To: design team
Subject: kick-off, takeout robot for mid-size moulding machines

Moulding shops with 200 to 320 t horizontal machines want to stop taking parts out by hand. Our dealers ask for a top-entry takeout robot with two telescopic arms, one for the moulding and one for its runner. It is a middle-priced product, 300 a year. A dealer's fitter installs and repairs it with hand tools and wear parts from stock.

**Fit**
- It bolts to the fixed platen's top by four M16 bolts on 300 x 140 mm. The mould space begins 95 mm in front of the pattern's centre.
- At most 2.5 m long, 1,650 mm high above the platen and 350 kg.
- Raised and without a customer's tool, both arms clear the platen's top by 150 mm.

**Work**
- Product arm: 5 kg including the customer's tool, centred up to 80 mm in front of the mounting face. It turns the part from upright to flat.
- Runner arm: 0.5 kg, sprues about 8 mm thick.
- Vertical travel 800 mm; crosswise 220 mm (product) and 130 mm (runner); end positions set by hand for each mould.
- The product tool's face reaches 700 mm into the mould space.
- Sideways travel 1,350 mm at 0.9 m/s, with set-down points chosen by the operator.
- Out of the mould within 4 s. Three shifts, a cycle every 20 s.

**Supply and safety**
- Single phase 230 V, 600 W; air at 0.5 to 0.7 MPa.
- EUROMAP 12 signals to the moulding machine.
- If air or power fails, or someone presses stop, no arm may drop into the mould and no part may be let go.

**Our shop**
We are a small machine builder, used to plate, sheet and machined parts. Tooling money covers a few simple tools, but no large patterns or moulds. Two fitters do the assembly, so units must be built on the bench and joined late.

---

**What the brief loads**

I estimate 6.5 kg for a first stage, 4.3 kg for the product arm's second stage with its wrist, and 108 kg for everything that traverses, payload included. These are to be weighed. Two cases govern:
- The carriage at the far end, 1.28 m from the pedestal's centre, puts about 2 kNm on the platen bolts, beam included.
- Both arms run forward tip the carriage with about 0.4 kNm.

**1. Servo sideways, air for the rest**

Only the traverse needs freely chosen positions. The other axes run between ends that are set by hand. Servos on the lifts would be smoother, but one 400 W servo and a 108 W supply for 24 V already use most of the 600 W. So the arms, wrist and gripper run on air.

**2. A steel tube that resists twist**

The arms hang in front of the traverse beam and twist it. I choose a 140 x 120 x 12 mm closed steel tube, 2,058 mm long.
- Torsion constant 4A²/Σ(s/t) ≈ 17 x 10⁶ mm⁴ with the top milled. Twist 400,000 x 694 / (79,000 x 17 x 10⁶) ≈ 0.0002 rad, or about 0.2 mm at the product arm.
- An aluminium tube of the same size would save some 50 kg, which the mass limit doesn't demand, and twist three times as far.

The tube stands on a welded pedestal: a 24 mm foot, a column, two webs and a head plate. A cast pedestal would need a large pattern. Foot and head plate are faced after welding. The beam's sole and rail seats are milled, because rolled tube isn't flat enough for rails.

**3. The carriage pulls itself along a standing belt**

- A screw with 20 mm lead would need 2,700 rpm for 0.9 m/s, far too fast for a slender screw nearly 2 m long.
- A motor at the beam's end needs a belt loop of twice the length, which is softer.
- So servo and 10:1 reducer ride on the carriage. A 25 mm wide belt of 5 mm pitch is clamped at both ends, and two idlers lead it over a 40-tooth pulley.

One turn gives 200 mm, so 3,000 rpm gives 1 m/s. Pull is 1.27 x 10 x 0.95 / 0.0318 = 379 N, which accelerates 108 kg at 3.5 m/s².

With 600 N in each run, the pulley loads the reducer's shaft with 1,200 N at rest. At three times rated torque, close to an anchor, it can't exceed 1,200 + 1,137 = 2,340 N. The reducer's bearings are rated for 2,800 N, but the belt pulls 33 mm out from its flange; its maker must confirm the rating there. The idlers are 64 mm, as the belt's back must not bend round less than 60.

A limit switch trips 6 mm past each end. From about there on, two buffers take 40 J each, against ½ x 108 x 1² = 54 J.

**4. Both arms share one crosswise beam**

Two beams would double rails and mass out in front. One 70 x 148 mm aluminium extrusion carries two size 20 rails on its face, a T-slot above for the stops and one below for the runner arm's cylinder. The loaded product arm, 29.5 kg at 750 mm overhang, bends it by under 0.1 mm (FL³/3EI with I ≈ 10 x 10⁶ mm⁴). Cylinders of 25 mm bore push each saddle with at least 206 N at 0.5 MPa. Shock absorbers end the strokes.

**5. One cylinder moves two stages**

- A second cylinder on the first stage would add mass and hoses there.
- One long cylinder straight to the second stage would drag the first from stop to stop.
- So a cylinder moves the first stage 450 mm, and a toothed belt round two pulleys on it moves the second twice as far, 900 mm.

The price is that the cylinder feels the second stage twice: (6.5 + 2 x 9.3) x 9.81 = 246 N. A 32 mm bore with 12 mm rod lifts 691 mm² x 0.5 MPa = 345 N. That leaves about 2.3 m/s² at the first stage, before friction. The runner arm carries less and gets a 25 mm bore: even with a second stage of 4.3 kg it would load it with (6.5 + 2 x 4.8) x 9.81 = 158 N, against 206 N.

The lower absorber meets at most 8 J of motion and (563 + 246) N x 0.03 m = 24 J of push and weight, against its 50 J. Its stop slides in a slot of the first stage and sets the depth.

**6. Holding arms and parts**

- The loaded product arm sinks below 246 / 691 = 0.36 MPa. A pressure switch therefore cuts the lock valves' supply at 0.45 MPa.
- Spring-driven 12 mm pins then lock raised arms. Check valves shut in the air that holds lower ones.
- Axis valves have closed centres. Vacuum and gripper valves are bistable and keep their state at a stop or a power failure.
- If the air fails, bistable valves alone would let the sprue jaws and an air gripper on the product tool lose their grip. So a spring behind the sprue gripper's piston keeps the jaws shut. On an 8 mm sprue it pushes with 35 N, which presses each jaw with about 20 N; 0.5 kg then needs a friction of 4.9 / (2 x 20) = 0.12. To open them, the rod side pulls with 132 N at 0.5 MPa against the spring's 60 N. The tool's two air lines pass a block of check valves just above their couplings. Each valve is opened by the other line's pressure, or by a hand vent. Both are to be tested with real mouldings.
- Parts on vacuum cups are missed if the air fails, as the ejector's check valve holds the vacuum only for a while. It needs a tank behind a bistable valve that joins the cups to it or to the open air, as a tank alone would delay both grip and set-down. The tank's size has to be worked out from the leakage of real mouldings, and a place found for both; the model still lacks them.
- Stop acts through a two-channel safety relay. The level traverse needs no holding brake; the drive brakes the motor electrically.

**7. Wrist and sprue jaws**

A 32 mm cylinder turns the tool plate through a link on a 28 mm crank. At either end the lever is 19.8 mm: 402 N x 0.0198 = 8.0 Nm at 0.5 MPa. The load needs 49 N x (0.080 + 0.029) m = 5.3 Nm. The sprue jaws are steel, with faces that lie parallel on 8 mm and grooves to pull by.

**8. Lines and control**

Cable chains follow the traverse, the product saddle and both arms. Valves and an input/output board ride in the carriage housing, so only power, signals, an earth lead and one air hose cross the traverse chain. The runner saddle's lines hang in a free loop, which saves a chain but must be watched for chafing.

**Making 300 a year**

- Plates: laser-cut S235, faced where they locate something.
- Covers and boxes: 1.5 to 3 mm sheet, laser-cut and bent, with clinch nuts where the sheet is too thin for threads.
- Crosswise beam and arm stages: three extrusions, sawn, then machined.
- Clamps, stops and most small brackets and wrist parts: milled 6061. Idlers and arm pulleys: turned 6061. The drive pulley is 7075.
- End caps: two small ABS mouldings.
- Bought: 8 rails, 20 ball blocks, cylinders, absorbers, servo, reducer, chains and valves, mostly catalogue types that a dealer can stock. The wrist and gripper cylinders also need threads in their sides, the gripper's a spring behind its piston, and the tool's check valves stems 22 mm apart.

**Assembly and service**

1. Weld, machine and paint the pedestal; dowel and bolt on the beam; fit rails, tray and control box.
2. Build the carriage with its drive on the bench, slide it on, then clamp and tension the belt.
3. Bolt on the crosswise beam.
4. Build each arm on the bench; slide on the runner arm, then the product arm.
5. Fit valves, chains and housing, with the traverse chain and the hoses led through its windows, then its back and lid.

For repair, the belt is slackened, the pulley guard and the traverse chain's tow bracket are unscrewed, the drive bracket's screws are reached from above, and the drive leaves through the housing's back.

**Check against the brief**

- Platen bolts: met, 300 x 140 mm. The worst bolt takes about 2,000 / 0.3 / 2 + 400 / 0.14 / 2 = 4.8 kN, against a proof load of 91 kN in class 8.8. One bolt lies partly under the control box, with 54 mm of height above the foot; access is to be tried.
- Length: met, 2,230 mm over the caps.
- Height: met, 1,478 mm at the arms' chains.
- Mass: met by estimate, 300 kg; to be weighed.
- Clearance with arms up: met, 166 mm at the wrist's stop screw as it swings.
- Product payload: lift and wrist have the force at 0.5 MPa, the lift by only 1.4 times; to be tested.
- Runner payload and grip on an 8 mm sprue: to be tested.
- Turn to flat: met, 90 degrees.
- Travels: met, 900 vertical, 250 and 150 crosswise, 1,520 sideways, with hand-set stops.
- Reach: met, 797 mm.
- Traverse speed: met, 1 m/s.
- Set-down points: the servo can stop anywhere, and a hand pendant with display, keys and a stop with three contacts, which goes in the box but isn't in the model yet, sets them. It takes all ten of its socket's poles: four for the stop's two channels, two for its third contact, which breaks the machine's stop circuit, two for 24 V and two for data; to be tested.
- Takeout in 4 s: strokes, lock and grip add up to 3.0 s before ramps; to be tested.
- A cycle every 20 s in three shifts: cycle time and life to be tested; the life of guides, belts and cylinders at 4,320 cycles a day must be calculated first.
- Air: the cylinders are sized at 0.5 MPa and rated for 0.7; to be tested at both.
- Single phase 230 V: met, inlet, servo drive and 24 V supply are rated for it. 600 W: 508 W of output needs 85% efficiency, and above rated torque the servo briefly draws more. A torque limit for the drive has to be worked out, and the draw is to be measured.
- EUROMAP 12: wired to a round 16-pole socket; a lead from it to the standard's plug, also still to be added to the model, goes in the box; to be tested with a machine.
- Arms held: provided for; to be tested at every height.
- Parts held: provided for at a stop or a power failure, and in the sprue jaws and an air gripper also if the air fails, to be tested; missed for parts on vacuum cups if the air fails, as the vacuum fades (cure under 6).
- Hand-tool service and stock parts: provided for; to be tried by a fitter. The altered wrist and gripper cylinders and the tool's check valves aren't catalogue types, so we must keep spares of them or change to types that are.
- Tooling: met, three extrusion dies and two cap moulds.
- Bench-built units: met for the carriage, the crosswise beam and both arms.
- 300 a year with two fitters: not shown; the assembly hours for each robot are still to be estimated.
- Price: not costed.

The main board's stop and bus terminals are wired differently. They sit 91 mm apart, but a fitter could still swap their plugs, so both must get coding keys that rule it out; these aren't drawn yet.

design.py (build123d, millimetres) builds the pieces and their assembly, and ends with product, the parts list, where each made piece names the folder of its shop programs. Its other words: bodies: what moves as one, the first standing still; joins: how the copies of a body hold; joints: a tree, each at 0 in the pose drawn; stops: copies that meet at the end of a range; loops: pins that close a linkage; couples: gears, screws, belts and cables; cables: drawn only; order: each copy with the way it comes from, and how far; show: about six seconds of the product at work; stands: false if it is held, hung or bolted down; mounted: what a wall, door or bench holds; slings: cloth or cord fast to two bodies; edge: stands at a table's edge; yearly: how many are made in a year; spec: the ratings, loads, sizes and flows of such a product; drives: what moves each axis; tools: tool points with their payload. Part 1 of 5:

FILE: design.py
"""Top-entry takeout robot for injection moulding machines: servo traverse, two telescopic air-driven arms."""
import math
from collections import namedtuple
from contextlib import contextmanager
from itertools import groupby

from build123d import *


# ---------------------------------------------------------------- axes
TRAVERSE_STROKE, TRAVERSE_HOME = 1520, -306
CROSS_STROKE, CROSS_FRONT = {"Product": 250, "Runner": 150}, {"Product": -250, "Runner": -15}
CROSS_RANGE = {arm: (front, front + CROSS_STROKE[arm]) for arm, front in CROSS_FRONT.items()}
LIFT_STROKE = 450                                      # at the first stage; the tool goes twice as far
WRIST_SWING, JAW_SWING, LOCK_STROKE = 90, 15, 15

# ---------------------------------------------------------------- standard parts
PITCH = {3: 0.5, 4: 0.7, 5: 0.8, 6: 1, 8: 1.25, 10: 1.5, 12: 1.75}
CLEAR = {3: 3.4, 4: 4.5, 5: 5.5, 6: 6.6, 8: 9, 10: 11, 12: 13.5}
COUNTERBORE = {4: 8, 5: 10, 6: 11, 8: 15}
CAP_HEAD = {3: (5.5, 2.5), 4: (7, 3), 5: (8.5, 4), 6: (10, 5), 8: (13, 6), 10: (16, 8), 12: (18, 10)}      # ISO 4762: head, key
BUTTON_HEAD = {3: (5.7, 1.65, 2), 4: (7.6, 2.2, 2.5), 5: (9.5, 2.75, 3)}                                 # ISO 7380: head, height, key
PRESS, SEAT_PRESS = 0.02, 0.014                        # holes for dowels and N7 bearing seats lie so much under size
SLIP, LEAD_IN = 0.02, 0.4                              # the play of a dowel in the piece that it locates; the chamfer of every fitting hole
FRAME_DOWEL, MOUNT_DOWEL, TOOL_DOWEL = (8, 16), (4, 20), (3, 16)      # ISO 2338
COVER_PLAY = 0.3                                       # at each side of a cap, cover, lid or housing
STANDOFF_D = {3: 4.2, 4: 7.1}
CLINCH, CLINCH_SHANK = {3: (4.2, 6.3, 1.5), 4: (5.4, 7.9, 2)}, 0.9                                       # clinch nuts: hole, body, height
STUD, TOOTHED_WASHER = (5, 12), (5.3, 10, 1)                                                             # for the earth leads; DIN 6798
BEARING = {"608": (8, 22, 7, 12.5), "6001": (12, 28, 8, 17.1)}                                           # bore, outside, width, inner ring
RAIL = {20: (17.5, 5, 8.5), 15: (12.5, 4, 5.3)}                                                          # profile rails HGR20 and EGR15U: height, screw, counterbore
RAIL_PITCH = 60
Guide = namedtuple("Guide", "rail width height length steel across along nipple")
BLOCK_20 = Guide(20, 44, 30, 77.5, 50.5, 32, 36, 12)                                                     # HGH20CA
BLOCK_15 = Guide(15, 34, 24, 56.8, 39.8, 26, 26, 5.7)                                                    # EGH15CA
FLANGE_15 = Guide(15, 52, 24, 56.8, 39.8, 41, 26, 5.7)                                                   # EGW15CB
CYLINDER = {25: (26.5, 33.5), 32: (33.6, 37.5)}                                                          # round air cylinders: barrel, end covers
NOSE_D, NOSE_L, NOSE_PITCH, NOSE_SEAT, END_COVER, PORT_IN = 26, 23, 1.5, 15, 20, 12
ROD_D, ROD_THREAD, ROD_PITCH, ROD_THREAD_L, ROD_NUT = {25: 10, 32: 12}, 10, 1.25, 35, 5
ROD_HOLE = ROD_THREAD + 2                              # a rod finds its own line before its nuts are drawn up
PORT_D, PORT_PITCH = 9.73, 0.907                                                                         # G1/8
SPARE = 5                                              # absorbers end every lift and crosswise stroke, so far before the piston would
Absorber = namedtuple("Absorber", "piece nut_piece d length body cap nut")
LONG_ABSORBER = Absorber("Shock absorber", "Absorber nut", 20, 165, 135, 17, (26, 7))
SHORT_ABSORBER = Absorber("Short absorber", "Short absorber nut", 14, 85, 72, 12, (19, 6))
ABSORBER_PITCH, ABSORBER_FLATS = 1.5, 8
NOSE_NUT, PANEL_NUT_T = (32, 8), 4                                                                       # across flats, height
LAMP_BEHIND, STOP_BEHIND, FUSE_BEHIND, SOCKET_BEHIND = 40, 45, 34, 13
SOCKET_FRONT, HOSE, REED = [(26, 0), (26, 3), (20, 3), (20, 14)], 8, (8.6, 26)
SENSOR, SENSOR_L, SENSOR_HOLES = 17, 28, 10.5                                                            # square proximity switch

# ---------------------------------------------------------------- pedestal
FOOT_L, FOOT_W, FOOT_T, FOOT_CLIP = 350, 190, 24, 8
PLATEN_HOLES, PLATEN_HOLE_D = (300, 140), 18           # for M16 platen bolts
COLUMN_L, COLUMN_W, COLUMN_H, COLUMN_WALL, COLUMN_R = 180, 100, 309, 12, 20
WEB_T = 15
LONG_WEB = [(0, 0), (84, 0), (84, 98), (129, 165), (449, 224), (490, 290), (490, COLUMN_H), (0, COLUMN_H)]
SHORT_WEB = [(0, 0), (84, 0), (84, 240), (120, 290), (120, COLUMN_H), (0, COLUMN_H)]
HEAD_X0, HEAD_X1, HEAD_W, HEAD_T = -215, 582, 136, 14
HEAD_BOLT_X, HEAD_BOLT_Y = (-190, 107, 335, 567), 46

# ---------------------------------------------------------------- traverse beam
BEAM_L, BEAM_W, BEAM_H, BEAM_WALL, BEAM_R = 2058, 140, 120, 12, 18      # hot-finished tube (EN 10210), straightened to 1 mm before it is milled
SOLE_DEPTH, LAND_DEPTH, SEAT_DEPTH, SEAT_W = 1, 2, 4, 20.2              # milled off it: over the head plate, along its top, and under the rails
BEAM_X, BEAM_Z = 516, FOOT_T + COLUMN_H + HEAD_T - SOLE_DEPTH
FACED_H = BEAM_H - LAND_DEPTH
BEAM_TOP = BEAM_Z + FACED_H
TRAVERSE_RAIL_L, TRAVERSE_RAIL_Y, TRAVERSE_RAIL_Z = 1940, 46, BEAM_Z + BEAM_H - SEAT_DEPTH
CAP_L, CAP_LAP, CAP_WALL, CAP_TIP, CAP_R, CAP_DRAFT, CAP_SIDE_PLAY = 100, 14, 2.7, (82, 78), 8, 1, 0.8      # the tube's sides stay as rolled
ANCHOR_X, ANCHOR_W, ANCHOR_H, ANCHOR_T, ANCHOR_GATE = 991, 132, 56, 12, 45
ANCHOR_TOE, ANCHOR_HEEL, ANCHOR_FOOT_T, ANCHOR_STANCE = 17, 23, 10, 78      # it stands astride the beam's land, in the rails' seats
BUFFER_D, BUFFER_L, BUFFER_Y, BUFFER_Z, BUFFER_STUD = 32, 55, 50, 40, (8, 11)
BELT_W, BELT_PITCH, BELT_LAND, BELT_TOOTH, BELT_Z = 25, 5, 1.5, 2.1, 490           # HTD 5M, its back at BELT_Z
GRIP_X0, GRIP_L, GRIP_W, GRIP_TEETH, GRIP_SQUEEZE, HOLDER_T = -7, 42, 50, 8, 0.2, 12      # the 5M clamp plate's length; it lies through the anchor, behind the buffers' stroke
JACK_Y, JACK_L, JACK_EAR, JACK_EAR_T = 33, 25, (12, 40), 17                        # two screws jack the clamp off the anchor, to 600 N in the belt
CLAMP_LOCK = (6, 16)                                   # and a set screw holds it down
DOG_X, DOG_Y, DOG, OVERRUN = -68, 18, (30, 10, 20.5), 6      # home dog, and two that trip the limit switch so far past the stroke
TRAY_X0, TRAY_L, TRAY_W, TRAY_Z, TRAY_T = 290, 1230, 170, 395, 3
TRAY_FLAG = 94                                         # the tray's flange tells a switch on the carriage that the arms are outside the moulding machine

# ---------------------------------------------------------------- control box
BOX_X, BOX_Z, BOX_L, BOX_D, BOX_H, BOX_T = 203, 205.5, 460, 108, 255, 2
HANGER_W, HANGER_T, HANGER_X, HANGER_Z0, HANGER_L = 50, 6, 185, 250, 136
PANEL_L, PANEL_H, PANEL_X, PANEL_T, STANDOFF_L = 410, 226, -12, 2, 8
ROCKER, ROCKER_AT = (22, 30), (35, 10)
FUSE_D, FUSE_AT = 12, (78, 11)
BLANK, BLANK_AT = (52, 26), (43, -70)
MAIN_BOARD, IO_BOARD, BOARD_T, BOARD_EDGE = (130, 120), (170, 84), 1.6, 5
MAIN_PLUGS = {"supply": (58, -28), "contactor": (46, -46), "pendant": (19, -46), "machine": (-30, -46), "stop": (-58, 26), "safety": (-28, 49), "servo": (58, 15), "bus": (30, 49)}
IO_PLUGS = {"bus": (-56, 34), "valves": (36, -35), "lamp": (78, -25), "vacuum": (78, -13), "slide": (78, -1), "home": (78, 11), "pressure": (78, 23),
            "reed 1": (-78, -26), "reed 2": (-78, -16), "limit": (-78, -4), "Product": (-78, 16), "Runner": (-63, -35), "zone": (-46, -35)}

# ---------------------------------------------------------------- carriage and servo drive
CARRIAGE_X, CARRIAGE_Z = 62, TRAVERSE_RAIL_Z + BLOCK_20.height
CARRIAGE_Y0, CARRIAGE_Y1, CARRIAGE_T = -70, 125, 19
CARRIAGE_TOP = CARRIAGE_Z + CARRIAGE_T
CARRIAGE_BLOCK_X = 122
SENSOR_RECESS, SENSOR_Y, HOME_NOTCH = 6, 22, (-32, 22)      # the switch passes between the belt and a buffer
LIMIT_NOTCH, NOTCH_H, ZONE_SENSOR_X = (12, 32), 19, -70
PULLEY_X, PULLEY_Z, PULLEY_TEETH, PULLEY_W, PULLEY_HUB = 112, 572, 40, 28, (30, 4)
HTD_UNDER, HTD_GROOVE = 1.14, (3.2, 2.2)               # HTD 5M: a pulley lies so much under its pitch circle; width and depth of a groove
PULLEY_D = round(PULLEY_TEETH * BELT_PITCH / math.pi - HTD_UNDER, 1)
SHAFT_D, SHAFT_L, SHOULDER_D, KEY = 16, 45, 20, 5                                      # the reducer's output
MOTOR_SHAFT_D, PILOT_D, SERVO, SERVO_PCD = 14, 50, 60, 70                              # 60 mm servo flange
REDUCER_L, SERVO_L, REDUCER_RATIO = 78, 108, 10
IDLER_D, IDLER_W, IDLER_RIM, IDLER_RIM_T = 64, 31, 68, 2.5                             # the belt's back bears 60 at the least
WRAP_SLACK = 0.8
IDLER_X, IDLER_Z = (PULLEY_D + IDLER_D) / 2 + WRAP_SLACK + BELT_LAND, BELT_Z + IDLER_D / 2
BRACKET_Y, BRACKET_T, BRACKET_L, BRACKET_H, BRACKET_FOOT = 18, 15, 204, 100, (104, 22, 12)
BRACKET_EAVE, BRACKET_RIDGE, HOOD_Y, HOOD_T = 46, 38, -30, 1.5                         # with the pulley guard
RISER_T, RISER_X0, RISER_X1, RISER_Y0, RISER_Y1 = 24, -65, 65, -68, 118
SHELF_T, SHELF_X0, SHELF_X1, SHELF_Y0, SHELF_Y1 = 3, -31, 195, -56, 232
HOUSING_L, HOUSING_D, HOUSING_T, HOUSING_Z = 340, 313, 2, 497
HOUSING_Y, CARRIAGE_L = CARRIAGE_Y0 - HOUSING_T, HOUSING_L - 2 * (HOUSING_T + COVER_PLAY)
HOUSING_LIP, HOUSING_SEAM = 22, 16                     # rear flanges and the left side's weld
HOUSING_EAVE, HOUSING_RIDGE, HOUSING_STEP = (162, 193), (72, 300), (200, 23)
LID_T, LID_Z, LID_SKIRT, LID_RIDGE, GABLE_EDGE = 1.5, 647, 51, (75, 155), (64, 121)
LAMP_D, LAMP_AT = 22, (48, 112)
GAUGE, GAUGE_AT = 31, (114, 115)
SLIDER_AT, SLIDER_SCREWS = (185, 107), 56
TOW_W, TOW_STEP, TOW_L, TOW_T = 56, 44, 150, 3
CHAIN_WINDOW = (232, 305, 45, 101)
HOSE_WINDOW, SHELF_WINDOW, WINDOW_R = (30, 200, 76, 140), (-22, 14, 140, 215), 8

# ---------------------------------------------------------------- crosswise beam
CROSS_W, CROSS_H, CROSS_R, CROSS_Y0, CROSS_L = 70, 148, 5, -1064, 1182
CROSS_SEAT = 1.5                                       # milled off the beam's face under each rail
CROSS_X, CROSS_Z = CROSS_SEAT - CROSS_W / 2, CARRIAGE_TOP + RISER_T + CROSS_H / 2
CROSS_TOP, CROSS_BOTTOM = CROSS_Z + CROSS_H / 2, CROSS_Z - CROSS_H / 2
CROSS_BACK, CROSS_FACE, CROSS_CHORD, CROSS_WEB = 8, 12, 14, 8                          # walls
SLOT_NECK, SLOT_LIP, SLOT_W, SLOT_DEPTH = 8.2, 3.5, 16.5, 10                           # 8 mm T-slot
CROSS_RAIL_L, CROSS_RAIL_Y0, CROSS_RAIL_Z, CROSS_RAIL_END = 974, -1048, 55, 22
NOSE_CAP_L, NOSE_CAP_CHIN, NOSE_CAP_DRAFT = 70, 54, 4
AXIS_OFF = 32                                          # cylinders and absorbers, off the beam's face
STOP_L, STOP_W, STOP_T, STOP_FOOT_T = 60, 30, 16, 6.5
STOP_Y = {"Product": -917, "Runner": -385}
ANGLE_L, ANGLE_H, REAR_ABSORBER_X = 49, 52, -8
CYLINDER_X, CROSS_BORE, CROSS_ROD_OUT, CROSS_BODY = -75, 25, 75, 62
CROSS_REED_IN, CROSS_TIES, CROSS_TIE_TURN = (34, 38), (155, 230), -22
RUNNER_NOSE_Y = -350
CROSS_TRAY_Y0, CROSS_TRAY_L, CROSS_TRAY_W, CROSS_TRAY_T = -950, 866, 104, 2

# ---------------------------------------------------------------- arms (x from the second stage's middle, y from its front face)
ARM_X, ARM_Y = 102, {"Product": -615, "Runner": -368}
SADDLE_X, SADDLE_T, SADDLE_TOP = BLOCK_20.height - ARM_X, 14, 134
SADDLE = [(-2, SADDLE_TOP), (-2, -125), (12, -163), (12, -231), (52, -231), (52, -163), (80, -125), (140, -125), (140, SADDLE_TOP)]
SADDLE_BLOCKS = (25, 104)
DECK_Z, DECK_T, DECK_L, DECK_Y0, DECK_Y1 = CROSS_Z + SADDLE_TOP, 4, 209, -50, 100
BRIDGE_Y, BRIDGE_L, BRIDGE_BOTTOM = 85, 127, 23
GUSSET_L, GUSSET_H, GUSSET_T = 47, 45, 12
SHOE = (66, 30, 10)
STAGE2_W, STAGE2_D, STAGE2_Z, STAGE2_L = 60, 30, 436, 674
STAGE2_WALLS, STAGE2_PORT_X = (5, 4, 8), 25            # side, front, back
HOSE_SLOT_W, HOSE_SLOT_H = 26, 67
STAGE1, STAGE1_Z, STAGE1_L, STAGE1_BORE, STAGE1_PORTS, SLOT_FLOOR = 40, 462, 818, 26, 27, 3
STAGE1_Y = STAGE2_D + FLANGE_15.height + STAGE1 / 2
ARM_RAIL_L, STAGE2_BLOCKS, STAGE1_BLOCKS = 800, (524, 639), (-80, 80)
BACK_Y, BACK_T, BACK_X1 = STAGE1_Y + STAGE1 / 2 + BLOCK_15.height, 16, 45
END_T, END_BACK = 12, STAGE1_Y + 26
COVER_X0, COVER_X1, COVER_D, COVER_T, COVER_L = 38, 84, 66, 1.5, 845
LIFT_X, LIFT_Y, LIFT_Z, LIFT_BODY, LIFT_ROD_OUT = 60, 97, 545, 632, 105
LIFT_BORE = {"Product": 32, "Runner": 25}
TIES_Z, REEDS_Z = (1078, 917, 909, 747), (1070, 620)
MOUNT_W, MOUNT_LUG_H, MOUNT_LUG_T = 42, 46, 14
GUARD_X, GUARD_Y0, GUARD_Z, GUARD_H = 88, 76, 510, 193
DAMPER_X, DAMPER_Y, DAMPER_BLOCK = -40, 84, (34, 52, 20)
LIFT_STOP, UP_STOP_Z = (40, 32), 490                   # one stop slides along the first stage and sets the depth; one on the saddle ends the way up
LOOP_Y, LOOP_W, LOOP_LAND, LOOP_SLACK = 33, 15, 1.7, 0.8                               # HTD 5M
WHEEL_TEETH, WHEEL_W, WHEEL_RIM, WHEEL_RIM_T = 26, 18, 46, 1.5
WHEEL_D = round(WHEEL_TEETH * BELT_PITCH / math.pi - HTD_UNDER, 1)
FORK_W, FORK_D, FORK_H, FORK_GAP, FORK_BASE, FORK_AXLE, FORK_TAKE_UP = 36, 24, 48, 22.2, 10, 36, 4
FORK_BUSH_L = (FORK_W - WHEEL_W) / 2 - 0.1             # the bushes reach into the fork, up to the bearings' inner rings
CLAMP_W, CLAMP_H, CLAMP_T, CLAMP_Z, CLAMP_PLAY, CLAMP_SCREWS = 36, 32, 8, 1050, 0.05, (27, 16)
CLAMP_CHANNEL = LOOP_LAND + 2 * CLAMP_PLAY
LOOP_FRONT = LOOP_Y - WHEEL_D / 2 - LOOP_LAND - CLAMP_PLAY
LOOP_BACK = LOOP_Y + WHEEL_D / 2 + 2 * LOOP_SLACK + LOOP_LAND + CLAMP_PLAY
LOCK_Y, LOCK_Z, LOCK, LOCK_L, LOCK_PIN_D, LOCK_PIN_OUT = 32, 398.5, 40, 58, 12, 36
LOCK_GAP, UP_SENSOR_Z, SENSOR_GAP, SENSOR_NOSE = 2, 428, 1.5, 18
CARRIER_Z, CARRIER_H, CARRIER_D, CARRIER_T = 1010, 248, 44, 2
POST_W, POST_H, POST_T = 22, 118, 4

# ---------------------------------------------------------------- cable chains: width outside and inside, height, link, bend radius, fixed run, moving run
Chain = namedtuple("Chain", "width inside height link radius fixed moving")
TRAVERSE_CHAIN = Chain(66, 50, 36, 25, 75, 500, 640)
CROSS_CHAIN = Chain(66, 50, 36, 28, 90, 245, 245)
ARM_CHAIN = Chain(38, 25, 25, 24, 75, 535, 260)
CHAIN_WALL, CHAIN_TONGUE = 1.6, 30
TRAVERSE_BEND = (840, 197, TRAY_Z + TRAVERSE_CHAIN.height / 2 + TRAVERSE_CHAIN.radius)
CROSS_BEND = (-131, -912, DECK_Z + DECK_T + SHOE[2] + CROSS_CHAIN.height / 2 - CROSS_CHAIN.radius)
CARRIER_X = STAGE2_W / 2 - 4
ARM_BEND = (CARRIER_X - ARM_CHAIN.height / 2 - ARM_CHAIN.radius, -24, 1390)

# ---------------------------------------------------------------- wrist and sprue gripper
BASE_X0, BASE_Y0, BASE_Y1, BASE_T = -48, -2, 46, 29.5
WRIST_Y, WRIST_Z, CRANK, LINK_L, LINK_T, EYE_R = 2, 207, 28, 26, 8, 7      # crank and link
CRANK_AT = (CRANK * math.cos(math.radians(WRIST_SWING / 2)), -CRANK * math.sin(math.radians(WRIST_SWING / 2)))
WRIST_STROKE = -2 * CRANK_AT[1]
TILT_Y, TILT, TILT_Z = WRIST_Y + CRANK_AT[0], 40, 270
CHEEK_T, CHEEK_Y0, CHEEK_Y1, CHEEK_Z0, CHEEK_Z1 = 10, -9, 50, -14, 93
BUSH_D, BUSH_RIM, BUSH_RIM_T, PIVOT_D = 12, 15, 1, 8
FLAP_W, FLAP_FACE, FLAP_Z0, FLAP_Z1, FLAP_HUB = 37.8, -19, -19, 22, 9
CLEVIS_W, CLEVIS_H, LINK_PIN_D, FORK_PLAY = 18, 16, 6, 0.2
BAR_Y, BAR_T, BAR_Z0, BAR_Z1, BAR_DOWEL_Z, STOP_SCREW_AT = 37, 10, -17, 27, 20, (12, -11)
TOOL_W, TOOL_H, TOOL_T = 84, 58, 10
UNION_X, UNION_Y, UNION_Z, UNION_D, UNION_T = 46, (2, 24, 46), 364, 12, 2
TOOL_CHECK_W, TOOL_CHECK_D, TOOL_CHECK_L = 18, 38, 28      # check valves under the unions of the tool's two air lines
GRIP_BAR_X1, GRIP_BAR_Y0, GRIP_BAR_H, GRIP_BAR_GROOVE = 50, -6, 48, (4.5, 2)
GRIPPER_W, GRIPPER_D, GRIPPER_Z = 40, 24, 275
JAW_X, JAW_Z, JAW_L, JAW_T, JAW_TAIL_T, JAW_PIN_D, JAW_CAM_Z, GRIPPER_STROKE = 9, 220, 45, 23.6, 7.6, 5, 20, 15      # cam
JAW_BITE, JAW_HOLLOW, JAW_ROOT = 0.15 - JAW_X, 3, 9    # the tips meet; the faces fall back toward the root, and lie parallel on a sprue of 8
JAW_VEES, JAW_SERRATIONS = (5, 7, 3), (7, 3, 1)        # grooves of 90 degrees across and along a face: count, pitch, depth
SIDE_T, SIDE_Z0, SIDE_Z1 = 2.5, -8, 72
YOKE_W, YOKE_T, YOKE_H = 12, 8, 18
PIVOT_PIN, CRANK_PIN, CLEVIS_PIN, CHEEK_PIN = (PIVOT_D, 60), (LINK_PIN_D, 36), (LINK_PIN_D, 18), (5, 16)      # ISO 2338
RUNNING = 0.03                                         # bores that turn on a dowel lie so much over size
JAW_PIN, CAM_PIN, STOP_SCREW_L, STOP_SCREW_HEAD = (JAW_PIN_D, 30), (JAW_PIN_D, 22), 20, 8

# ---------------------------------------------------------------- holes
X, Y, Z = Vector(1, 0, 0), Vector(0, 1, 0), Vector(0, 0, 1)
LOW, UPRIGHT = (Align.MIN,) * 3, (Align.CENTER, Align.CENTER, Align.MIN)
Bore = namedtuple("Bore", "at way d depth kind through pitch screw sunk nut lead_ins pin", defaults=(True, 0, None, 0, 0, 0, None))


def bolts(m, length, way, thickness, points, sunk=0, head="Screw"):
    """Clearance holes, with the screw that each takes."""
    return [Bore(Vector(p), way, CLEAR[m], thickness, "clear", screw=(head, m, length), sunk=sunk) for p in points]


def tapped(m, depth, way, points, through=False, pitch=None):
    return [Bore(Vector(p), way, m, depth, "tap", through, pitch or PITCH[m]) for p in points]


def drilled(d, depth, way, points, through=True):
    return [Bore(Vector(p), way, d, depth, "plain", through) for p in points]


def reamed(d, depth, way, points, through=True, lead_ins=1):
    """Fitting holes, with a lead-in at the mouth or at both ends."""
    return [Bore(Vector(p), way, d, depth, "ream", through, lead_ins=lead_ins) for p in points]


def dowels(pin, way, points, wall=0):
    """Press holes, with the dowel that each takes: driven flush through a wall, or home in a blind hole, out of which its other half stands."""
    return [b._replace(pin=pin) for b in reamed(pin[0] - PRESS, wall or pin[1] / 2, way, points, bool(wall))]


def moved(place, point):
    return (place * Pos(point)).position


def turned(place, way):
    return moved(place, way) - place.position


def under(holes, place, own, wall=0, gap=0):
    """Tapped holes in the piece at `own` for the screws of the piece at `place`: through a wall, or blind."""
    shift, out = own.inverse() * place, []
    for b in holes:
        _, m, length = b.screw
        depth = wall or math.ceil(length - b.depth + b.sunk - gap + 1.5 * PITCH[m])
        out += tapped(m, depth, turned(shift, b.way), [moved(shift, b.at + b.way * (b.depth + gap))], bool(wall))
    return out


def clinched(holes, place, own, wall, gap=0):
    """The same for a sheet that is too thin for a thread: holes with a clinch nut behind them."""
    return [Bore(b.at, b.way, CLINCH[b.d][0], wall, "plain", nut=b.d) for b in under(holes, place, own, wall, gap)]


def onto(holes, place, own, wall=0):
    """Slip holes in the piece at `own` for the dowels of the piece at `place`: through a wall, or blind."""
    shift, out = own.inverse() * place, []
    for b in holes:
        (d, length), (at, way) = b.pin, (b.at + b.way * b.depth, b.way) if b.through else (b.at, -b.way)
        out += reamed(d + SLIP, wall or length - b.depth + 1, turned(shift, way), [moved(shift, at)], bool(wall))
    return out


def core_d(b):
    """The drill that comes before tap or reamer."""
    return round((b.d - {"tap": b.pitch, "ream": 0.2 if b.d < 10 else 0.3}.get(b.kind, 0)) * 20) / 20


def core_depth(b):
    """How deep the core of a blind thread or fitting hole is drilled."""
    return b.depth + (math.ceil(2 * b.pitch) or 1)


def mouths(b):
    """The ends of a hole that have a lead-in, each looking into it."""
    return [b, b._replace(at=b.at + b.way * b.depth, way=-b.way)][:b.lead_ins]


def pairs(a, b):
    return [(i * a / 2, j * b / 2) for i in (-1, 1) for j in (-1, 1)]


def rail_holes(length, first=None):
    count = int((length - 25) // RAIL_PITCH) + 1
    first = first or (length - (count - 1) * RAIL_PITCH) / 2
    return [first + k * RAIL_PITCH for k in range(count)]


def rail_bolts(size, length, screw, first=None):
    height, m, sunk = RAIL[size]
    return bolts(m, screw, -Z, height, [(x, 0, height) for x in rail_holes(length, first)], sunk)


def chain_bolts(chain, fixed_screw, moving_screw, inside):
    """Two screws in each end bracket; the moving one lies on the chain's inner or outer face."""
    out, across = chain.radius + chain.height / 2, (-chain.width / 4, chain.width / 4)
    way, face = (-Z, out - chain.height + CHAIN_WALL) if inside else (Z, out - CHAIN_WALL)
    return (bolts(4, fixed_screw, -Z, CHAIN_WALL, [(-chain.fixed - CHAIN_TONGUE / 2, y, CHAIN_WALL - out) for y in across], head="Button screw"),
            bolts(4, moving_screw, way, CHAIN_WALL, [(-chain.moving - CHAIN_TONGUE / 2, y, face) for y in across], head="Button screw"))


def facing(at, z_dir, x_dir):
    return Plane(at, x_dir=x_dir, z_dir=z_dir).location


def across(pin):
    """Lays a dowel along x, about its middle."""
    return facing((-pin[1] / 2, 0, 0), X, Y)


HALF_TURN = Rot(0, 0, 180)

# ---------------------------------------------------------------- places and hole patterns: frame
HEAD_AT, BEAM_AT = Pos(0, 0, FOOT_T + COLUMN_H), Pos(BEAM_X, 0, BEAM_Z)
BEAM_ENDS = [BEAM_AT, BEAM_AT * HALF_TURN]
SOLE = (HEAD_X0 - 2 - BEAM_X, HEAD_X1 + 2 - BEAM_X)
CAP_AT = Pos(BEAM_L / 2 - CAP_LAP, 0, FACED_H / 2)
ANCHOR_AT = Pos(ANCHOR_X, 0, BEAM_H - SEAT_DEPTH)
HOLDER_AT = Pos(ANCHOR_X, 0, BELT_Z - GRIP_SQUEEZE - BEAM_Z)
GRIP_T, GRIP_CHANNEL, GRIP_MIDDLE, EAR_X = BELT_Z - GRIP_SQUEEZE - BEAM_TOP, BELT_LAND - GRIP_SQUEEZE, GRIP_X0 + GRIP_L / 2, GRIP_X0 + GRIP_L - JACK_EAR[0]
TRAVERSE_RAILS_AT = [Pos(BEAM_X - TRAVERSE_RAIL_L / 2, side * TRAVERSE_RAIL_Y, TRAVERSE_RAIL_Z) for side in (-1, 1)]
LIMIT_X = CARRIAGE_X - CARRIAGE_L / 2 + SENSOR_RECESS - SENSOR / 2 + TRAVERSE_HOME      # the limit switch, with the carriage at home
DOGS_AT = [Pos(DOG_X, -DOG_Y, BEAM_TOP), *[Pos(x, DOG_Y, BEAM_TOP) for x in (LIMIT_X - OVERRUN - DOG[0] / 2, LIMIT_X + TRAVERSE_STROKE + OVERRUN + DOG[0] / 2)]]
TRAY_AT = Pos(TRAY_X0, BEAM_W / 2, TRAY_Z)
TRAVERSE_CHAIN_AT = Pos(TRAVERSE_BEND)
HANGERS_AT = [Pos(BOX_X + side * HANGER_X, BEAM_W / 2, HANGER_Z0) for side in (-1, 1)]
BOX_AT = Pos(BOX_X, BEAM_W / 2 + HANGER_T, BOX_Z)
PANEL_AT = BOX_AT * Pos(PANEL_X, STANDOFF_L, 0)
BOX_COVER_AT = BOX_AT * Pos(0, BOX_D, 0)
BLANK_PLATE_AT = BOX_AT * Pos(BOX_L / 2, *BLANK_AT)


def on_panel(x, z):
    return PANEL_AT * facing((x, PANEL_T, z), Y, -X)


def on_box_end(side, y, z):
    return BOX_AT * facing((side * BOX_L / 2, y, z), side * X, side * Y)


DRIVE_AT, SUPPLY_AT, CONTACTOR_AT, FILTER_AT, RELAY_AT = on_panel(-112, -8), on_panel(16, 28), on_panel(30, -78), on_panel(140, -72), on_panel(124, 94)
MAIN_BOARD_AT = on_panel(136, 18) * Pos(0, 0, STANDOFF_L - PANEL_T)
REGULATOR_AT = on_box_end(-1, 54, 60)

FOOT_HOLES = drilled(PLATEN_HOLE_D, FOOT_T, -Z, [(x, y, FOOT_T) for x, y in pairs(*PLATEN_HOLES)])
HEAD_BOLTS = bolts(12, 30, Z, HEAD_T, [(x, side * HEAD_BOLT_Y, 0) for x in HEAD_BOLT_X for side in (-1, 1)])
HEAD_DOWELS = dowels(FRAME_DOWEL, -Z, [(x, HEAD_BOLT_Y, HEAD_T) for x in (-150, 530)])
HEAD_HOLES = HEAD_BOLTS + HEAD_DOWELS
TRAVERSE_RAIL_BOLTS = rail_bolts(20, TRAVERSE_RAIL_L, 20)
CAP_SKIN = CAP_WALL + COVER_PLAY + 0.2
CAP_HOLES = (bolts(4, 10, Z, CAP_SKIN, [(CAP_LAP / 2, y, -FACED_H / 2 - CAP_SKIN) for y in (-48, 48)], head="Button screw")
             + bolts(4, 10, -Z, CAP_SKIN, [(CAP_LAP / 2, 0, FACED_H / 2 + CAP_SKIN)], head="Button screw"))
ANCHOR_BOLTS = [b for m, x in ((8, -ANCHOR_TOE / 2), (6, (ANCHOR_T + ANCHOR_HEEL) / 2)) for b in bolts(m, 20, -Z, ANCHOR_FOOT_T, [(x, y, ANCHOR_FOOT_T) for y in (-48, 48)])]
BUFFER_HOLES = tapped(BUFFER_STUD[0], ANCHOR_T, X, [(0, side * BUFFER_Y, BUFFER_Z) for side in (-1, 1)], True)
ANCHOR_HOLES = ANCHOR_BOLTS + BUFFER_HOLES + tapped(CLAMP_LOCK[0], ANCHOR_H - ANCHOR_GATE, -Z, [(ANCHOR_T / 2, 0, ANCHOR_H)], True)
HOLDER_HOLES = bolts(5, 16, -Z, HOLDER_T, [(GRIP_MIDDLE + x, y, HOLDER_T) for x, y in pairs(25, 37)], 6)
JACK_HOLES = tapped(6, JACK_EAR[0], -X, [(EAR_X + JACK_EAR[0], side * JACK_Y, -JACK_EAR_T / 2) for side in (-1, 1)], True)
GRIP_HOLES = under(HOLDER_HOLES, HOLDER_AT, HOLDER_AT) + JACK_HOLES
DOG_HOLES = bolts(4, 25, -Z, DOG[2], [(x, 0, DOG[2]) for x in (-8, 8)], 4.5)
TRAVERSE_CHAIN_FIXED, TRAVERSE_CHAIN_MOVING = chain_bolts(TRAVERSE_CHAIN, 8, 8, True)
TRAY_BOLTS = bolts(6, 12, -Y, TRAY_T, [(40 + 230 * k, TRAY_T, 34) for k in range(6)])
TRAY_HOLES = TRAY_BOLTS + clinched(TRAVERSE_CHAIN_FIXED, TRAVERSE_CHAIN_AT, TRAY_AT, TRAY_T)
HANGER_BOLTS = bolts(8, 16, -Y, HANGER_T, [(x, HANGER_T, HANGER_L - 14) for x in (-12, 12)])
BOX_BOLTS = bolts(5, 8, -Y, BOX_T, [(side * HANGER_X + x, BOX_T, 87 + z) for side in (-1, 1) for x, z in pairs(24, 58)], head="Button screw")
HANGER_HOLES = HANGER_BOLTS + under(BOX_BOLTS[:4], BOX_AT, HANGERS_AT[0], HANGER_T)
BEAM_HOLES = (under(HEAD_BOLTS, HEAD_AT, BEAM_AT, BEAM_WALL - SOLE_DEPTH) + onto(HEAD_DOWELS, HEAD_AT, BEAM_AT, BEAM_WALL - SOLE_DEPTH)
              + [b for at in TRAVERSE_RAILS_AT for b in under(TRAVERSE_RAIL_BOLTS, at, BEAM_AT, BEAM_WALL - SEAT_DEPTH)]
              + [b for end in BEAM_ENDS for b in under(ANCHOR_BOLTS, end * ANCHOR_AT, BEAM_AT, BEAM_WALL - SEAT_DEPTH)
                 + under(CAP_HOLES[:2], end * CAP_AT, BEAM_AT, BEAM_WALL) + under(CAP_HOLES[2:], end * CAP_AT, BEAM_AT, BEAM_WALL - LAND_DEPTH)]
              + [b for at in DOGS_AT for b in under(DOG_HOLES, at, BEAM_AT, BEAM_WALL - LAND_DEPTH)] + under(TRAY_BOLTS, TRAY_AT, BEAM_AT, BEAM_WALL)
              + [b for at in HANGERS_AT for b in under(HANGER_BOLTS, at, BEAM_AT, BEAM_WALL)])

EAR_T = 3                                              # mounting ears of bought units
DRIVE_BOLTS = bolts(4, 8, -Z, EAR_T, [(x, y, EAR_T) for x, y in pairs(110, 172)])
SUPPLY_BOLTS = bolts(4, 8, -Z, EAR_T, [(0, y, EAR_T) for y in (-71, 71)])
CONTACTOR_BOLTS = bolts(4, 8, -Z, EAR_T, [(x, 0, EAR_T) for x in (-35, 35)])
FILTER_BOLTS = bolts(4, 8, -Z, EAR_T, [(x, 0, EAR_T) for x in (-37, 37)])
RELAY_BOLTS = bolts(4, 8, -Z, EAR_T, [(x, 0, EAR_T) for x in (-56, 56)])
PANEL_UNITS = (("Line filter", FILTER_AT, FILTER_BOLTS), ("Contactor", CONTACTOR_AT, CONTACTOR_BOLTS), ("Safety relay", RELAY_AT, RELAY_BOLTS),
               ("Power supply", SUPPLY_AT, SUPPLY_BOLTS), ("Servo drive", DRIVE_AT, DRIVE_BOLTS))
REGULATOR_BOLTS = bolts(4, 8, -Z, EAR_T, [(x, 18, EAR_T) for x in (-34, 34)])
MAIN_BOARD_HOLES, IO_BOARD_HOLES = (bolts(3, 6, -Z, BOARD_T, [(i * (length / 2 - BOARD_EDGE), j * (width / 2 - BOARD_EDGE), BOARD_T) for i in (-1, 0, 1) for j in (-1, 1)], head="Button screw")
                                    for length, width in (MAIN_BOARD, IO_BOARD))
PANEL_BOLTS = bolts(4, 6, -Y, PANEL_T, [(x, PANEL_T, z) for x, z in pairs(PANEL_L - 16, PANEL_H - 24)])
PANEL_STANDOFFS = drilled(STANDOFF_D[3], PANEL_T, Y, [moved(PANEL_AT.inverse() * MAIN_BOARD_AT, b.at - Z * (BOARD_T + STANDOFF_L)) for b in MAIN_BOARD_HOLES])
PANEL_STUD = drilled(STUD[0], PANEL_T, Y, [(-30, 0, -98)])
PANEL_HOLES = PANEL_BOLTS + PANEL_STANDOFFS + PANEL_STUD + [b for _, at, holes in PANEL_UNITS for b in clinched(holes, at, PANEL_AT, PANEL_T)]
BOX_STANDOFFS = drilled(STANDOFF_D[4], BOX_T, Y, [(b.at.X + PANEL_X, 0, b.at.Z) for b in PANEL_BOLTS])
BOX_COVER_BOLTS = [b for side in (-1, 1) for b in bolts(4, 8, -side * Z, BOX_T, [(x, BOX_D - 12, side * BOX_H / 2) for x in (-200, 0, 200)], head="Button screw")]
BLANK_HOLES = bolts(3, 6, -X, BOX_T, [(BOX_T, y, 0) for y in (-20, 20)], head="Button screw")
GLAND_D, SOCKET_D = 20, 20                             # M20 glands, 20 mm round sockets
LEFT_END_PORTS, TOP_GLANDS = [(30, -95), (30, -55), (76, -95)], [(-30, 66), (2, 66), (34, 66)]
BOX_STUDS = drilled(STUD[0], BOX_T, Z, [(x, 76, -BOX_H / 2) for x in (-176, -60)])      # for the mains lead's earth core, and for the earth leads that go on
BOX_HOLES = (BOX_BOLTS + BOX_STUDS + BOX_STANDOFFS + BOX_COVER_BOLTS + clinched(BLANK_HOLES, BLANK_PLATE_AT, BOX_AT, BOX_T) + clinched(REGULATOR_BOLTS, REGULATOR_AT, BOX_AT, BOX_T)
             + drilled(FUSE_D + 0.3, BOX_T, -X, [(BOX_L / 2, *FUSE_AT)]) + drilled(GLAND_D + 0.3, BOX_T, X, [(-BOX_L / 2, *p) for p in LEFT_END_PORTS])
             + drilled(GLAND_D + 0.3, BOX_T, -Z, [(*p, BOX_H / 2) for p in TOP_GLANDS]))
BUTTONS_AT = {"Stop button": (170, 0, -10), "Reset button": (170, 0, 45)}
COVER_STUD = drilled(STUD[0], BOX_T, -Y, [(-110, 0, -40)])
BOX_COVER_HOLES = COVER_STUD + clinched(BOX_COVER_BOLTS, BOX_AT, BOX_COVER_AT, BOX_T, COVER_PLAY) + drilled(LAMP_D + 0.3, BOX_T, -Y, BUTTONS_AT.values())

# ---------------------------------------------------------------- places and hole patterns: carriage
CARRIAGE_AT, BRACKET_AT = Pos(CARRIAGE_X, 0, CARRIAGE_Z), Pos(PULLEY_X, BRACKET_Y, CARRIAGE_TOP)
RISER_AT, CROSS_AT, SHELF_AT = Pos(CROSS_X, 0, CARRIAGE_TOP), Pos(CROSS_X, CROSS_Y0, CROSS_Z), Pos(CROSS_X, 0, CROSS_TOP)
PULLEY_AT = facing((PULLEY_X, -PULLEY_W / 2, PULLEY_Z), Y, Z)
REDUCER_AT = facing((PULLEY_X, BRACKET_Y + BRACKET_T, PULLEY_Z), Y, Z)
SERVO_AT = REDUCER_AT * Pos(0, 0, REDUCER_L)
IDLERS_AT = [facing((PULLEY_X + side * IDLER_X, IDLER_W / 2, IDLER_Z), -Y, X) for side in (-1, 1)]
IDLER_COLLAR = BRACKET_Y - IDLER_W / 2
HOME_SENSOR_AT, LIMIT_SENSOR_AT = (facing((CARRIAGE_X + side * (CARRIAGE_L / 2 - SENSOR_RECESS), -side * SENSOR_Y, CARRIAGE_Z + 12), side * X, -Z) for side in (1, -1))
ZONE_SENSOR_AT = facing((ZONE_SENSOR_X, BEAM_W / 2 + TRAY_T + SENSOR_GAP + SENSOR_NOSE, CARRIAGE_Z), -Z, -Y)
HOUSING_AT = Pos(CARRIAGE_X, HOUSING_Y, HOUSING_Z)
HOUSING_BACK_AT = HOUSING_AT * Pos(0, HOUSING_D, 0)
LID_AT = Pos(CARRIAGE_X, HOUSING_Y + (HOUSING_D + HOUSING_T) / 2, LID_Z)
LID_D = HOUSING_D + HOUSING_T + 2 * (COVER_PLAY + LID_T)
GABLES_AT = [LID_AT * turn * Pos(0, -LID_D / 2, 0) for turn in (Pos(), HALF_TURN)]
TOW_AT = Pos(TRAVERSE_BEND[0] - TRAVERSE_CHAIN.moving - CHAIN_TONGUE / 2, 82, CARRIAGE_TOP)
TOW_RISE = TRAVERSE_BEND[2] + TRAVERSE_CHAIN.radius - TRAVERSE_CHAIN.height / 2 - CARRIAGE_TOP
MANIFOLD_AT, EJECTOR_AT = SHELF_AT * Pos(96, 42, SHELF_T), SHELF_AT * Pos(174, 42, SHELF_T)
IO_BOARD_AT = SHELF_AT * Pos(103, 186, STANDOFF_L)
CROSS_RAILS_AT = [facing((0, CROSS_RAIL_Y0, CROSS_Z + side * CROSS_RAIL_Z), X, Y) for side in (-1, 1)]
NOSE_CAP_AT = Pos(CROSS_X, CROSS_Y0 + CAP_LAP, CROSS_Z) * Rot(0, 0, -90)
CROSS_CHAIN_AT = Pos(CROSS_BEND) * Rot(0, 0, -90)
CROSS_TRAY_AT = Pos(CROSS_X - CROSS_W / 2, CROSS_TRAY_Y0, CROSS_BEND[2] - CROSS_CHAIN.radius - CROSS_CHAIN.height / 2)


def on_housing(y, z):
    return HOUSING_AT * facing((HOUSING_L / 2, y, z), X, Y)


SENSOR_BOLTS = bolts(3, 22, -Z, SENSOR, [(0, y, SENSOR) for y in (-SENSOR_HOLES / 2, SENSOR_HOLES / 2)])
SERVO_SQUARE = pairs(SERVO_PCD / math.sqrt(2), SERVO_PCD / math.sqrt(2))
SERVO_BOLTS = bolts(4, 16, -Z, 8, [(x, y, 8) for x, y in SERVO_SQUARE])
REDUCER_BOLTS = bolts(5, 16, Y, BRACKET_T, [(x, 0, PULLEY_Z - CARRIAGE_TOP + z) for x, z in SERVO_SQUARE], 7)
REDUCER_HOLES = under(REDUCER_BOLTS, BRACKET_AT, REDUCER_AT) + under(SERVO_BOLTS, SERVO_AT, REDUCER_AT)
SHAFT_HOLE = tapped(5, 14, Z, [(0, 0, -SHAFT_L)])
BLOCK_BOLTS = bolts(5, 16, -Z, CARRIAGE_T, [(x + a, y + b, CARRIAGE_T) for x, y in pairs(2 * CARRIAGE_BLOCK_X, 2 * TRAVERSE_RAIL_Y)
                                           for a, b in pairs(BLOCK_20.along, BLOCK_20.across)], 8)
BRACKET_BOLTS = bolts(8, 25, -Z, BRACKET_FOOT[2], [(x, BRACKET_T + BRACKET_FOOT[1] / 2, BRACKET_FOOT[2]) for x in (-42, 42)])
BRACKET_DOWELS = dowels(FRAME_DOWEL, -Z, [(PULLEY_X - CARRIAGE_X + x, BRACKET_Y + BRACKET_T + BRACKET_FOOT[1] / 2, CARRIAGE_T) for x in (-26, 26)])
HOOD_HOLES = bolts(4, 8, -Z, HOOD_T, [(x, BRACKET_T / 2, BRACKET_H + HOOD_T) for x in (-10, 10)], head="Button screw")
BRACKET_HOLES = (REDUCER_BOLTS + BRACKET_BOLTS + onto(BRACKET_DOWELS, CARRIAGE_AT, BRACKET_AT, BRACKET_FOOT[2]) + under(HOOD_HOLES, BRACKET_AT, BRACKET_AT)
                 + reamed(PILOT_D, BRACKET_T, -Y, [(0, BRACKET_T, PULLEY_Z - CARRIAGE_TOP)])
                 + tapped(8, BRACKET_T, Y, [(side * IDLER_X, 0, IDLER_Z - CARRIAGE_TOP) for side in (-1, 1)], True))
RISER_BOLTS = bolts(10, 40, -Z, RISER_T, [(x, y, RISER_T) for x in (-53, 51) for y in (-46, 46 if x < 0 else 56, 100)])
CROSS_BOLTS = bolts(8, 25, Z, RISER_T, [(x, y, 0) for x in (-17, 17) for y in (-50, 25, 100)], 12)
RISER_DOWELS = dowels(FRAME_DOWEL, -Z, [(CROSS_X - CARRIAGE_X + x, y, CARRIAGE_T) for x, y in ((-53, -15), (51, 78))])
CROSS_DOWELS = dowels(FRAME_DOWEL, -Z, [(-17, y, RISER_T) for y in (-32, 82)])
RISER_HOLES = RISER_BOLTS + CROSS_BOLTS + CROSS_DOWELS + onto(RISER_DOWELS, CARRIAGE_AT, RISER_AT)
TOW_BOLTS = bolts(6, 12, -Z, TOW_T, [(x, 16, TOW_T) for x in (-16, 16)])
TOW_HOLES = TOW_BOLTS + clinched(TRAVERSE_CHAIN_MOVING, TRAVERSE_CHAIN_AT, TOW_AT, TOW_T)
HOUSING_BOLTS = (bolts(4, 10, Y, HOUSING_T, [(x, 0, 7) for x in (-154, -48, 42)], head="Button screw")
                 + [b for side in (-1, 1) for b in bolts(4, 10, -side * X, HOUSING_T, [(side * HOUSING_L / 2, y, 7) for y in (26, 187)], head="Button screw")])
EARTH_AT, EARTH_BOLT = Pos(150, 70, CARRIAGE_TOP), bolts(5, 10, -Z, TOOTHED_WASHER[2], [(0, 0, TOOTHED_WASHER[2])])
CARRIAGE_SWITCHES = (("Proximity switch", HOME_SENSOR_AT), ("Limit switch", LIMIT_SENSOR_AT), ("Proximity switch", ZONE_SENSOR_AT))
CARRIAGE_HOLES = (BLOCK_BOLTS + BRACKET_DOWELS + RISER_DOWELS + under(BRACKET_BOLTS, BRACKET_AT, CARRIAGE_AT, CARRIAGE_T) + under(EARTH_BOLT, EARTH_AT, CARRIAGE_AT)
                  + under(RISER_BOLTS, RISER_AT, CARRIAGE_AT, CARRIAGE_T) + under(TOW_BOLTS, TOW_AT, CARRIAGE_AT)
                  + under(HOUSING_BOLTS[:3], HOUSING_AT, CARRIAGE_AT) + under(HOUSING_BOLTS[3:], HOUSING_AT, CARRIAGE_AT, gap=COVER_PLAY)
                  + [b for _, at in CARRIAGE_SWITCHES for b in under(SENSOR_BOLTS, at, CARRIAGE_AT)])
GABLE_HOLES = bolts(4, 8, Y, LID_T, [(side * x, 0, z) for side in (-1, 1) for x, z in ((48, 133), (134, 61))], head="Button screw")
BACK_BOLTS = bolts(4, 8, -Y, HOUSING_T, [(x, HOUSING_T, 90 + z) for x, z in pairs(HOUSING_L - 26, 90)], head="Button screw")
HOUSING_BACK_HOLES = BACK_BOLTS + clinched(GABLE_HOLES, GABLES_AT[1], HOUSING_BACK_AT, HOUSING_T, COVER_PLAY)
SLIDER_BOLTS = bolts(3, 6, -X, HOUSING_T, [(HOUSING_L / 2, SLIDER_AT[0], SLIDER_AT[1] + side * SLIDER_SCREWS / 2) for side in (-1, 1)], head="Button screw")
SLIDER_HOLES = under(SLIDER_BOLTS, HOUSING_AT, on_housing(*SLIDER_AT), 5)
SHELL_HOLES = (HOUSING_BOLTS + SLIDER_BOLTS + drilled(LAMP_D + 0.3, HOUSING_T, -X, [(HOUSING_L / 2, *LAMP_AT)])
               + clinched(GABLE_HOLES, GABLES_AT[0], HOUSING_AT, HOUSING_T, COVER_PLAY) + clinched(BACK_BOLTS, HOUSING_BACK_AT, HOUSING_AT, HOUSING_T))
HOUSING_SIDE_HOLES = [b for b in SHELL_HOLES if b.at.X < 0 and b.at.Y > HOUSING_SEAM]
HOUSING_HOLES = [b for b in SHELL_HOLES if b not in HOUSING_SIDE_HOLES]

VALVES, LOCK_VALVES, VALVE_PITCH, OUTLET_X, OUTLET_Z = 8, 2, 17, 9, 56
COILS, STATIONS = 2 * VALVES + LOCK_VALVES, VALVES + 1      # the lock valves share the last station; each has two outlets
MANIFOLD_BOLTS = bolts(4, 30, -Z, 21, [(x, y, 21) for x, y in pairs(36, STATIONS * VALVE_PITCH + 17)])
PRESSURE_PORT = tapped(PORT_D, 8, -Z, [(0, -STATIONS * VALVE_PITCH / 2 - 7.5, 21)], pitch=PORT_PITCH)
PRESSURE_AT = MANIFOLD_AT * Pos(PRESSURE_PORT[0].at)
EJECTOR_BOLTS = bolts(4, 8, -Z, EAR_T, [(0, y, EAR_T) for y in (-44, 44)])
SHELF_BOLTS = bolts(6, 12, -Z, SHELF_T, [(x, 30 + y, SHELF_T) for x, y in pairs(34, 140)])
SHELF_STANDOFFS = drilled(STANDOFF_D[3], SHELF_T, Z, [moved(SHELF_AT.inverse() * IO_BOARD_AT, b.at - Z * (BOARD_T + STANDOFF_L)) for b in IO_BOARD_HOLES])
SHELF_HOLES = SHELF_BOLTS + SHELF_STANDOFFS + clinched(MANIFOLD_BOLTS, MANIFOLD_AT, SHELF_AT, SHELF_T) + clinched(EJECTOR_BOLTS, EJECTOR_AT, SHELF_AT, SHELF_T)
CROSS_RAIL_BOLTS = rail_bolts(20, CROSS_RAIL_L, 20, CROSS_RAIL_END)
CROSS_CHAIN_FIXED, CROSS_CHAIN_MOVING = chain_bolts(CROSS_CHAIN, 6, 16, True)
CROSS_TRAY_BOLTS = bolts(5, 10, X, CROSS_TRAY_T, [(-CROSS_TRAY_T, 33 + 200 * k, 46) for k in range(5)])
CROSS_TRAY_HOLES = CROSS_TRAY_BOLTS + clinched(CROSS_CHAIN_FIXED, CROSS_CHAIN_AT, CROSS_TRAY_AT, CROSS_TRAY_T)
NOSE_CAP_HOLES = [b for side in (-1, 1) for b in bolts(4, 10, -side * Z, CAP_SKIN, [(CAP_LAP / 2, -side * 17, side * (CROSS_H / 2 + CAP_SKIN))], head="Button screw")]
CROSS_HOLES = ([b for at in CROSS_RAILS_AT for b in under(CROSS_RAIL_BOLTS, at, CROSS_AT, CROSS_FACE - CROSS_SEAT)]
               + under(CROSS_BOLTS, RISER_AT, CROSS_AT, CROSS_CHORD) + onto(CROSS_DOWELS, RISER_AT, CROSS_AT, CROSS_CHORD)
               + under(SHELF_BOLTS, SHELF_AT, CROSS_AT, CROSS_CHORD) + under(NOSE_CAP_HOLES, NOSE_CAP_AT, CROSS_AT, CROSS_CHORD)
               + under(CROSS_TRAY_BOLTS, CROSS_TRAY_AT, CROSS_AT, CROSS_BACK))

STOP_BOLTS = bolts(6, 16, -Z, STOP_FOOT_T, [(0, y, STOP_FOOT_T) for y in (-21, 21)])
STOP_HOLES = STOP_BOLTS + tapped(LONG_ABSORBER.d, STOP_T, Y, [(0, -STOP_T / 2, AXIS_OFF)], True, ABSORBER_PITCH)
ANGLE_BOLTS = bolts(6, 16, -Z, STOP_FOOT_T, [(0, y, STOP_FOOT_T) for y in (25, 41)])
ROD_ANGLE_HOLES = ANGLE_BOLTS + drilled(ROD_HOLE, NOSE_SEAT, Y, [(CROSS_X - CYLINDER_X, 0, AXIS_OFF)])
NOSE_ANGLE_HOLES = ANGLE_BOLTS + drilled(NOSE_D + 0.2, NOSE_SEAT, Y, [(0, 0, AXIS_OFF)])
ROD_SEAT = CROSS_ROD_OUT - 2 * ROD_NUT - NOSE_SEAT      # from a crosswise cylinder's shoulder to what its rod holds

ARM_AT = {arm: Pos(ARM_X, y) for arm, y in ARM_Y.items()}
CROSS_STOP_Y = {arm: y + BRIDGE_Y + CROSS_FRONT[arm] for arm, y in ARM_Y.items()}
CROSS_CYLINDER_AT = {"Product": facing((CYLINDER_X, ARM_Y["Product"] + BRIDGE_Y, CROSS_TOP + AXIS_OFF), -Y, X),
                     "Runner": facing((CROSS_X, RUNNER_NOSE_Y, CROSS_BOTTOM - AXIS_OFF), -Y, Z)}
CROSS_REEDS_AT = {arm: [at * Location((0, 0, z), 55) for z in (CROSS_REED_IN[0], CROSS_STROKE[arm] + CROSS_BODY - CROSS_REED_IN[1])] for arm, at in CROSS_CYLINDER_AT.items()}
RUNNER_ROD_AT = CROSS_CYLINDER_AT["Runner"] * Pos(0, 0, CROSS_FRONT["Runner"])
REAR_STOPS = {"Product": "Rod angle", "Runner": "Rear stop"}
REAR_STOPS_AT = {arm: Pos(CROSS_X, y + CROSS_RANGE[arm][1] + BRIDGE_Y + ROD_SEAT + NOSE_SEAT, CROSS_TOP) * HALF_TURN for arm, y in ARM_Y.items()}      # each ends an arm's way back
NOSE_ANGLE_AT = Pos(CROSS_X, RUNNER_NOSE_Y, CROSS_BOTTOM) * Rot(0, 180, 0)

# ---------------------------------------------------------------- places and hole patterns: one arm
DOWN_STOP_Z = STAGE1_Z + STAGE1_L - LIFT_STOP[0]         # set to the full stroke
DOWN_STOP_AT = facing((-STAGE1 / 2, STAGE1_Y, DOWN_STOP_Z + LIFT_STOP[0] / 2), -X, Y)
SADDLE_AT, BACK_AT = Pos(SADDLE_X, 0, CROSS_Z), Pos(0, BACK_Y, CROSS_Z)
BACK_X0 = SADDLE_X + SADDLE_T
UP_STOP_AT = facing((BACK_X0, STAGE1_Y, UP_STOP_Z + LIFT_STOP[0] / 2), X, Y)
BRIDGE_AT, GUSSET_AT, DECK_AT = Pos(SADDLE_X, BRIDGE_Y, CROSS_TOP + AXIS_OFF), Pos(SADDLE_X, SADDLE[0][0], DECK_Z), Pos(BACK_X0, 0, DECK_Z)
LUG_AT = Pos(SADDLE_X, RUNNER_ROD_AT.position.Y + ROD_SEAT - ARM_Y["Runner"], CROSS_BOTTOM - AXIS_OFF)
LOCK_AT = facing((SADDLE_X, LOCK_Y, LOCK_Z), -X, Y)
UP_SENSOR_AT = facing((BASE_X0 - SENSOR_GAP - SENSOR_NOSE, SADDLE[2][0], UP_SENSOR_Z), -Y, X)
MOUNT_AT, DAMPER_AT = Pos(LIFT_X, LIFT_Y, LIFT_Z), Pos(DAMPER_X, DAMPER_Y, DECK_Z)
LIFT_REEDS_AT = [Location((LIFT_X, LIFT_Y, z), 90) for z in REEDS_Z]
GUARD_AT = Pos(GUARD_X, BACK_Y + BACK_T, GUARD_Z)
ARM_CHAIN_AT = facing(ARM_BEND, X, Z)
POST_AT = Pos(ARM_BEND[0] - ARM_CHAIN.radius - ARM_CHAIN.height / 2, DECK_Y0, DECK_Z + DECK_T)
SHOE_AT = Pos(CROSS_BEND[0] - ARM_X, CROSS_BEND[1] + CROSS_CHAIN.moving + CHAIN_TONGUE / 2 - ARM_Y["Product"], DECK_Z + DECK_T)
STAGE1_AT, STAGE2_AT = Pos(0, STAGE1_Y, STAGE1_Z), Pos(0, 0, STAGE2_Z)
FOOT_PLATE_AT, TOP_PLATE_AT = Pos(0, 0, STAGE1_Z - END_T), Pos(0, 0, STAGE1_Z + STAGE1_L)
ARM_RAILS_AT = [facing((0, STAGE1_Y + side * STAGE1 / 2, STAGE1_Z + (STAGE1_L - ARM_RAIL_L) / 2), side * Y, Z) for side in (-1, 1)]
FORKS_AT = [Pos(LIFT_X, LOOP_Y, STAGE1_Z), Pos(LIFT_X, LOOP_Y, STAGE1_Z + STAGE1_L - FORK_TAKE_UP) * Rot(0, 180, 0)]
LOOP_SPAN = STAGE1_L - FORK_TAKE_UP - 2 * FORK_AXLE
COVER_AT = Pos(COVER_X1, 0, STAGE1_Z - END_T)
STAGE_CLAMP_AT = Pos(STAGE2_W / 2, LOOP_FRONT, CLAMP_Z)
FRONT_CLAMP_AT = facing((LIFT_X, LOOP_FRONT, CLAMP_Z), Y, X)
BACK_CLAMP_AT = facing((LIFT_X, LOOP_BACK, LIFT_Z + MOUNT_LUG_H - CLAMP_H / 2), -Y, X)
CARRIER_AT = Pos(CARRIER_X, 0, CARRIER_Z)
FRONT_BLOCKS_AT = [facing((0, STAGE1_Y - STAGE1 / 2, STAGE2_Z + z), -Y, Z) for z in STAGE2_BLOCKS]

BLOCK_20_HOLES = tapped(5, 7, -Z, [(x, y, BLOCK_20.height) for x, y in pairs(BLOCK_20.along, BLOCK_20.across)])
BLOCK_15_HOLES = tapped(4, 6.5, -Z, [(x, y, BLOCK_15.height) for x, y in pairs(BLOCK_15.along, BLOCK_15.across)])
FLANGE_T = 7
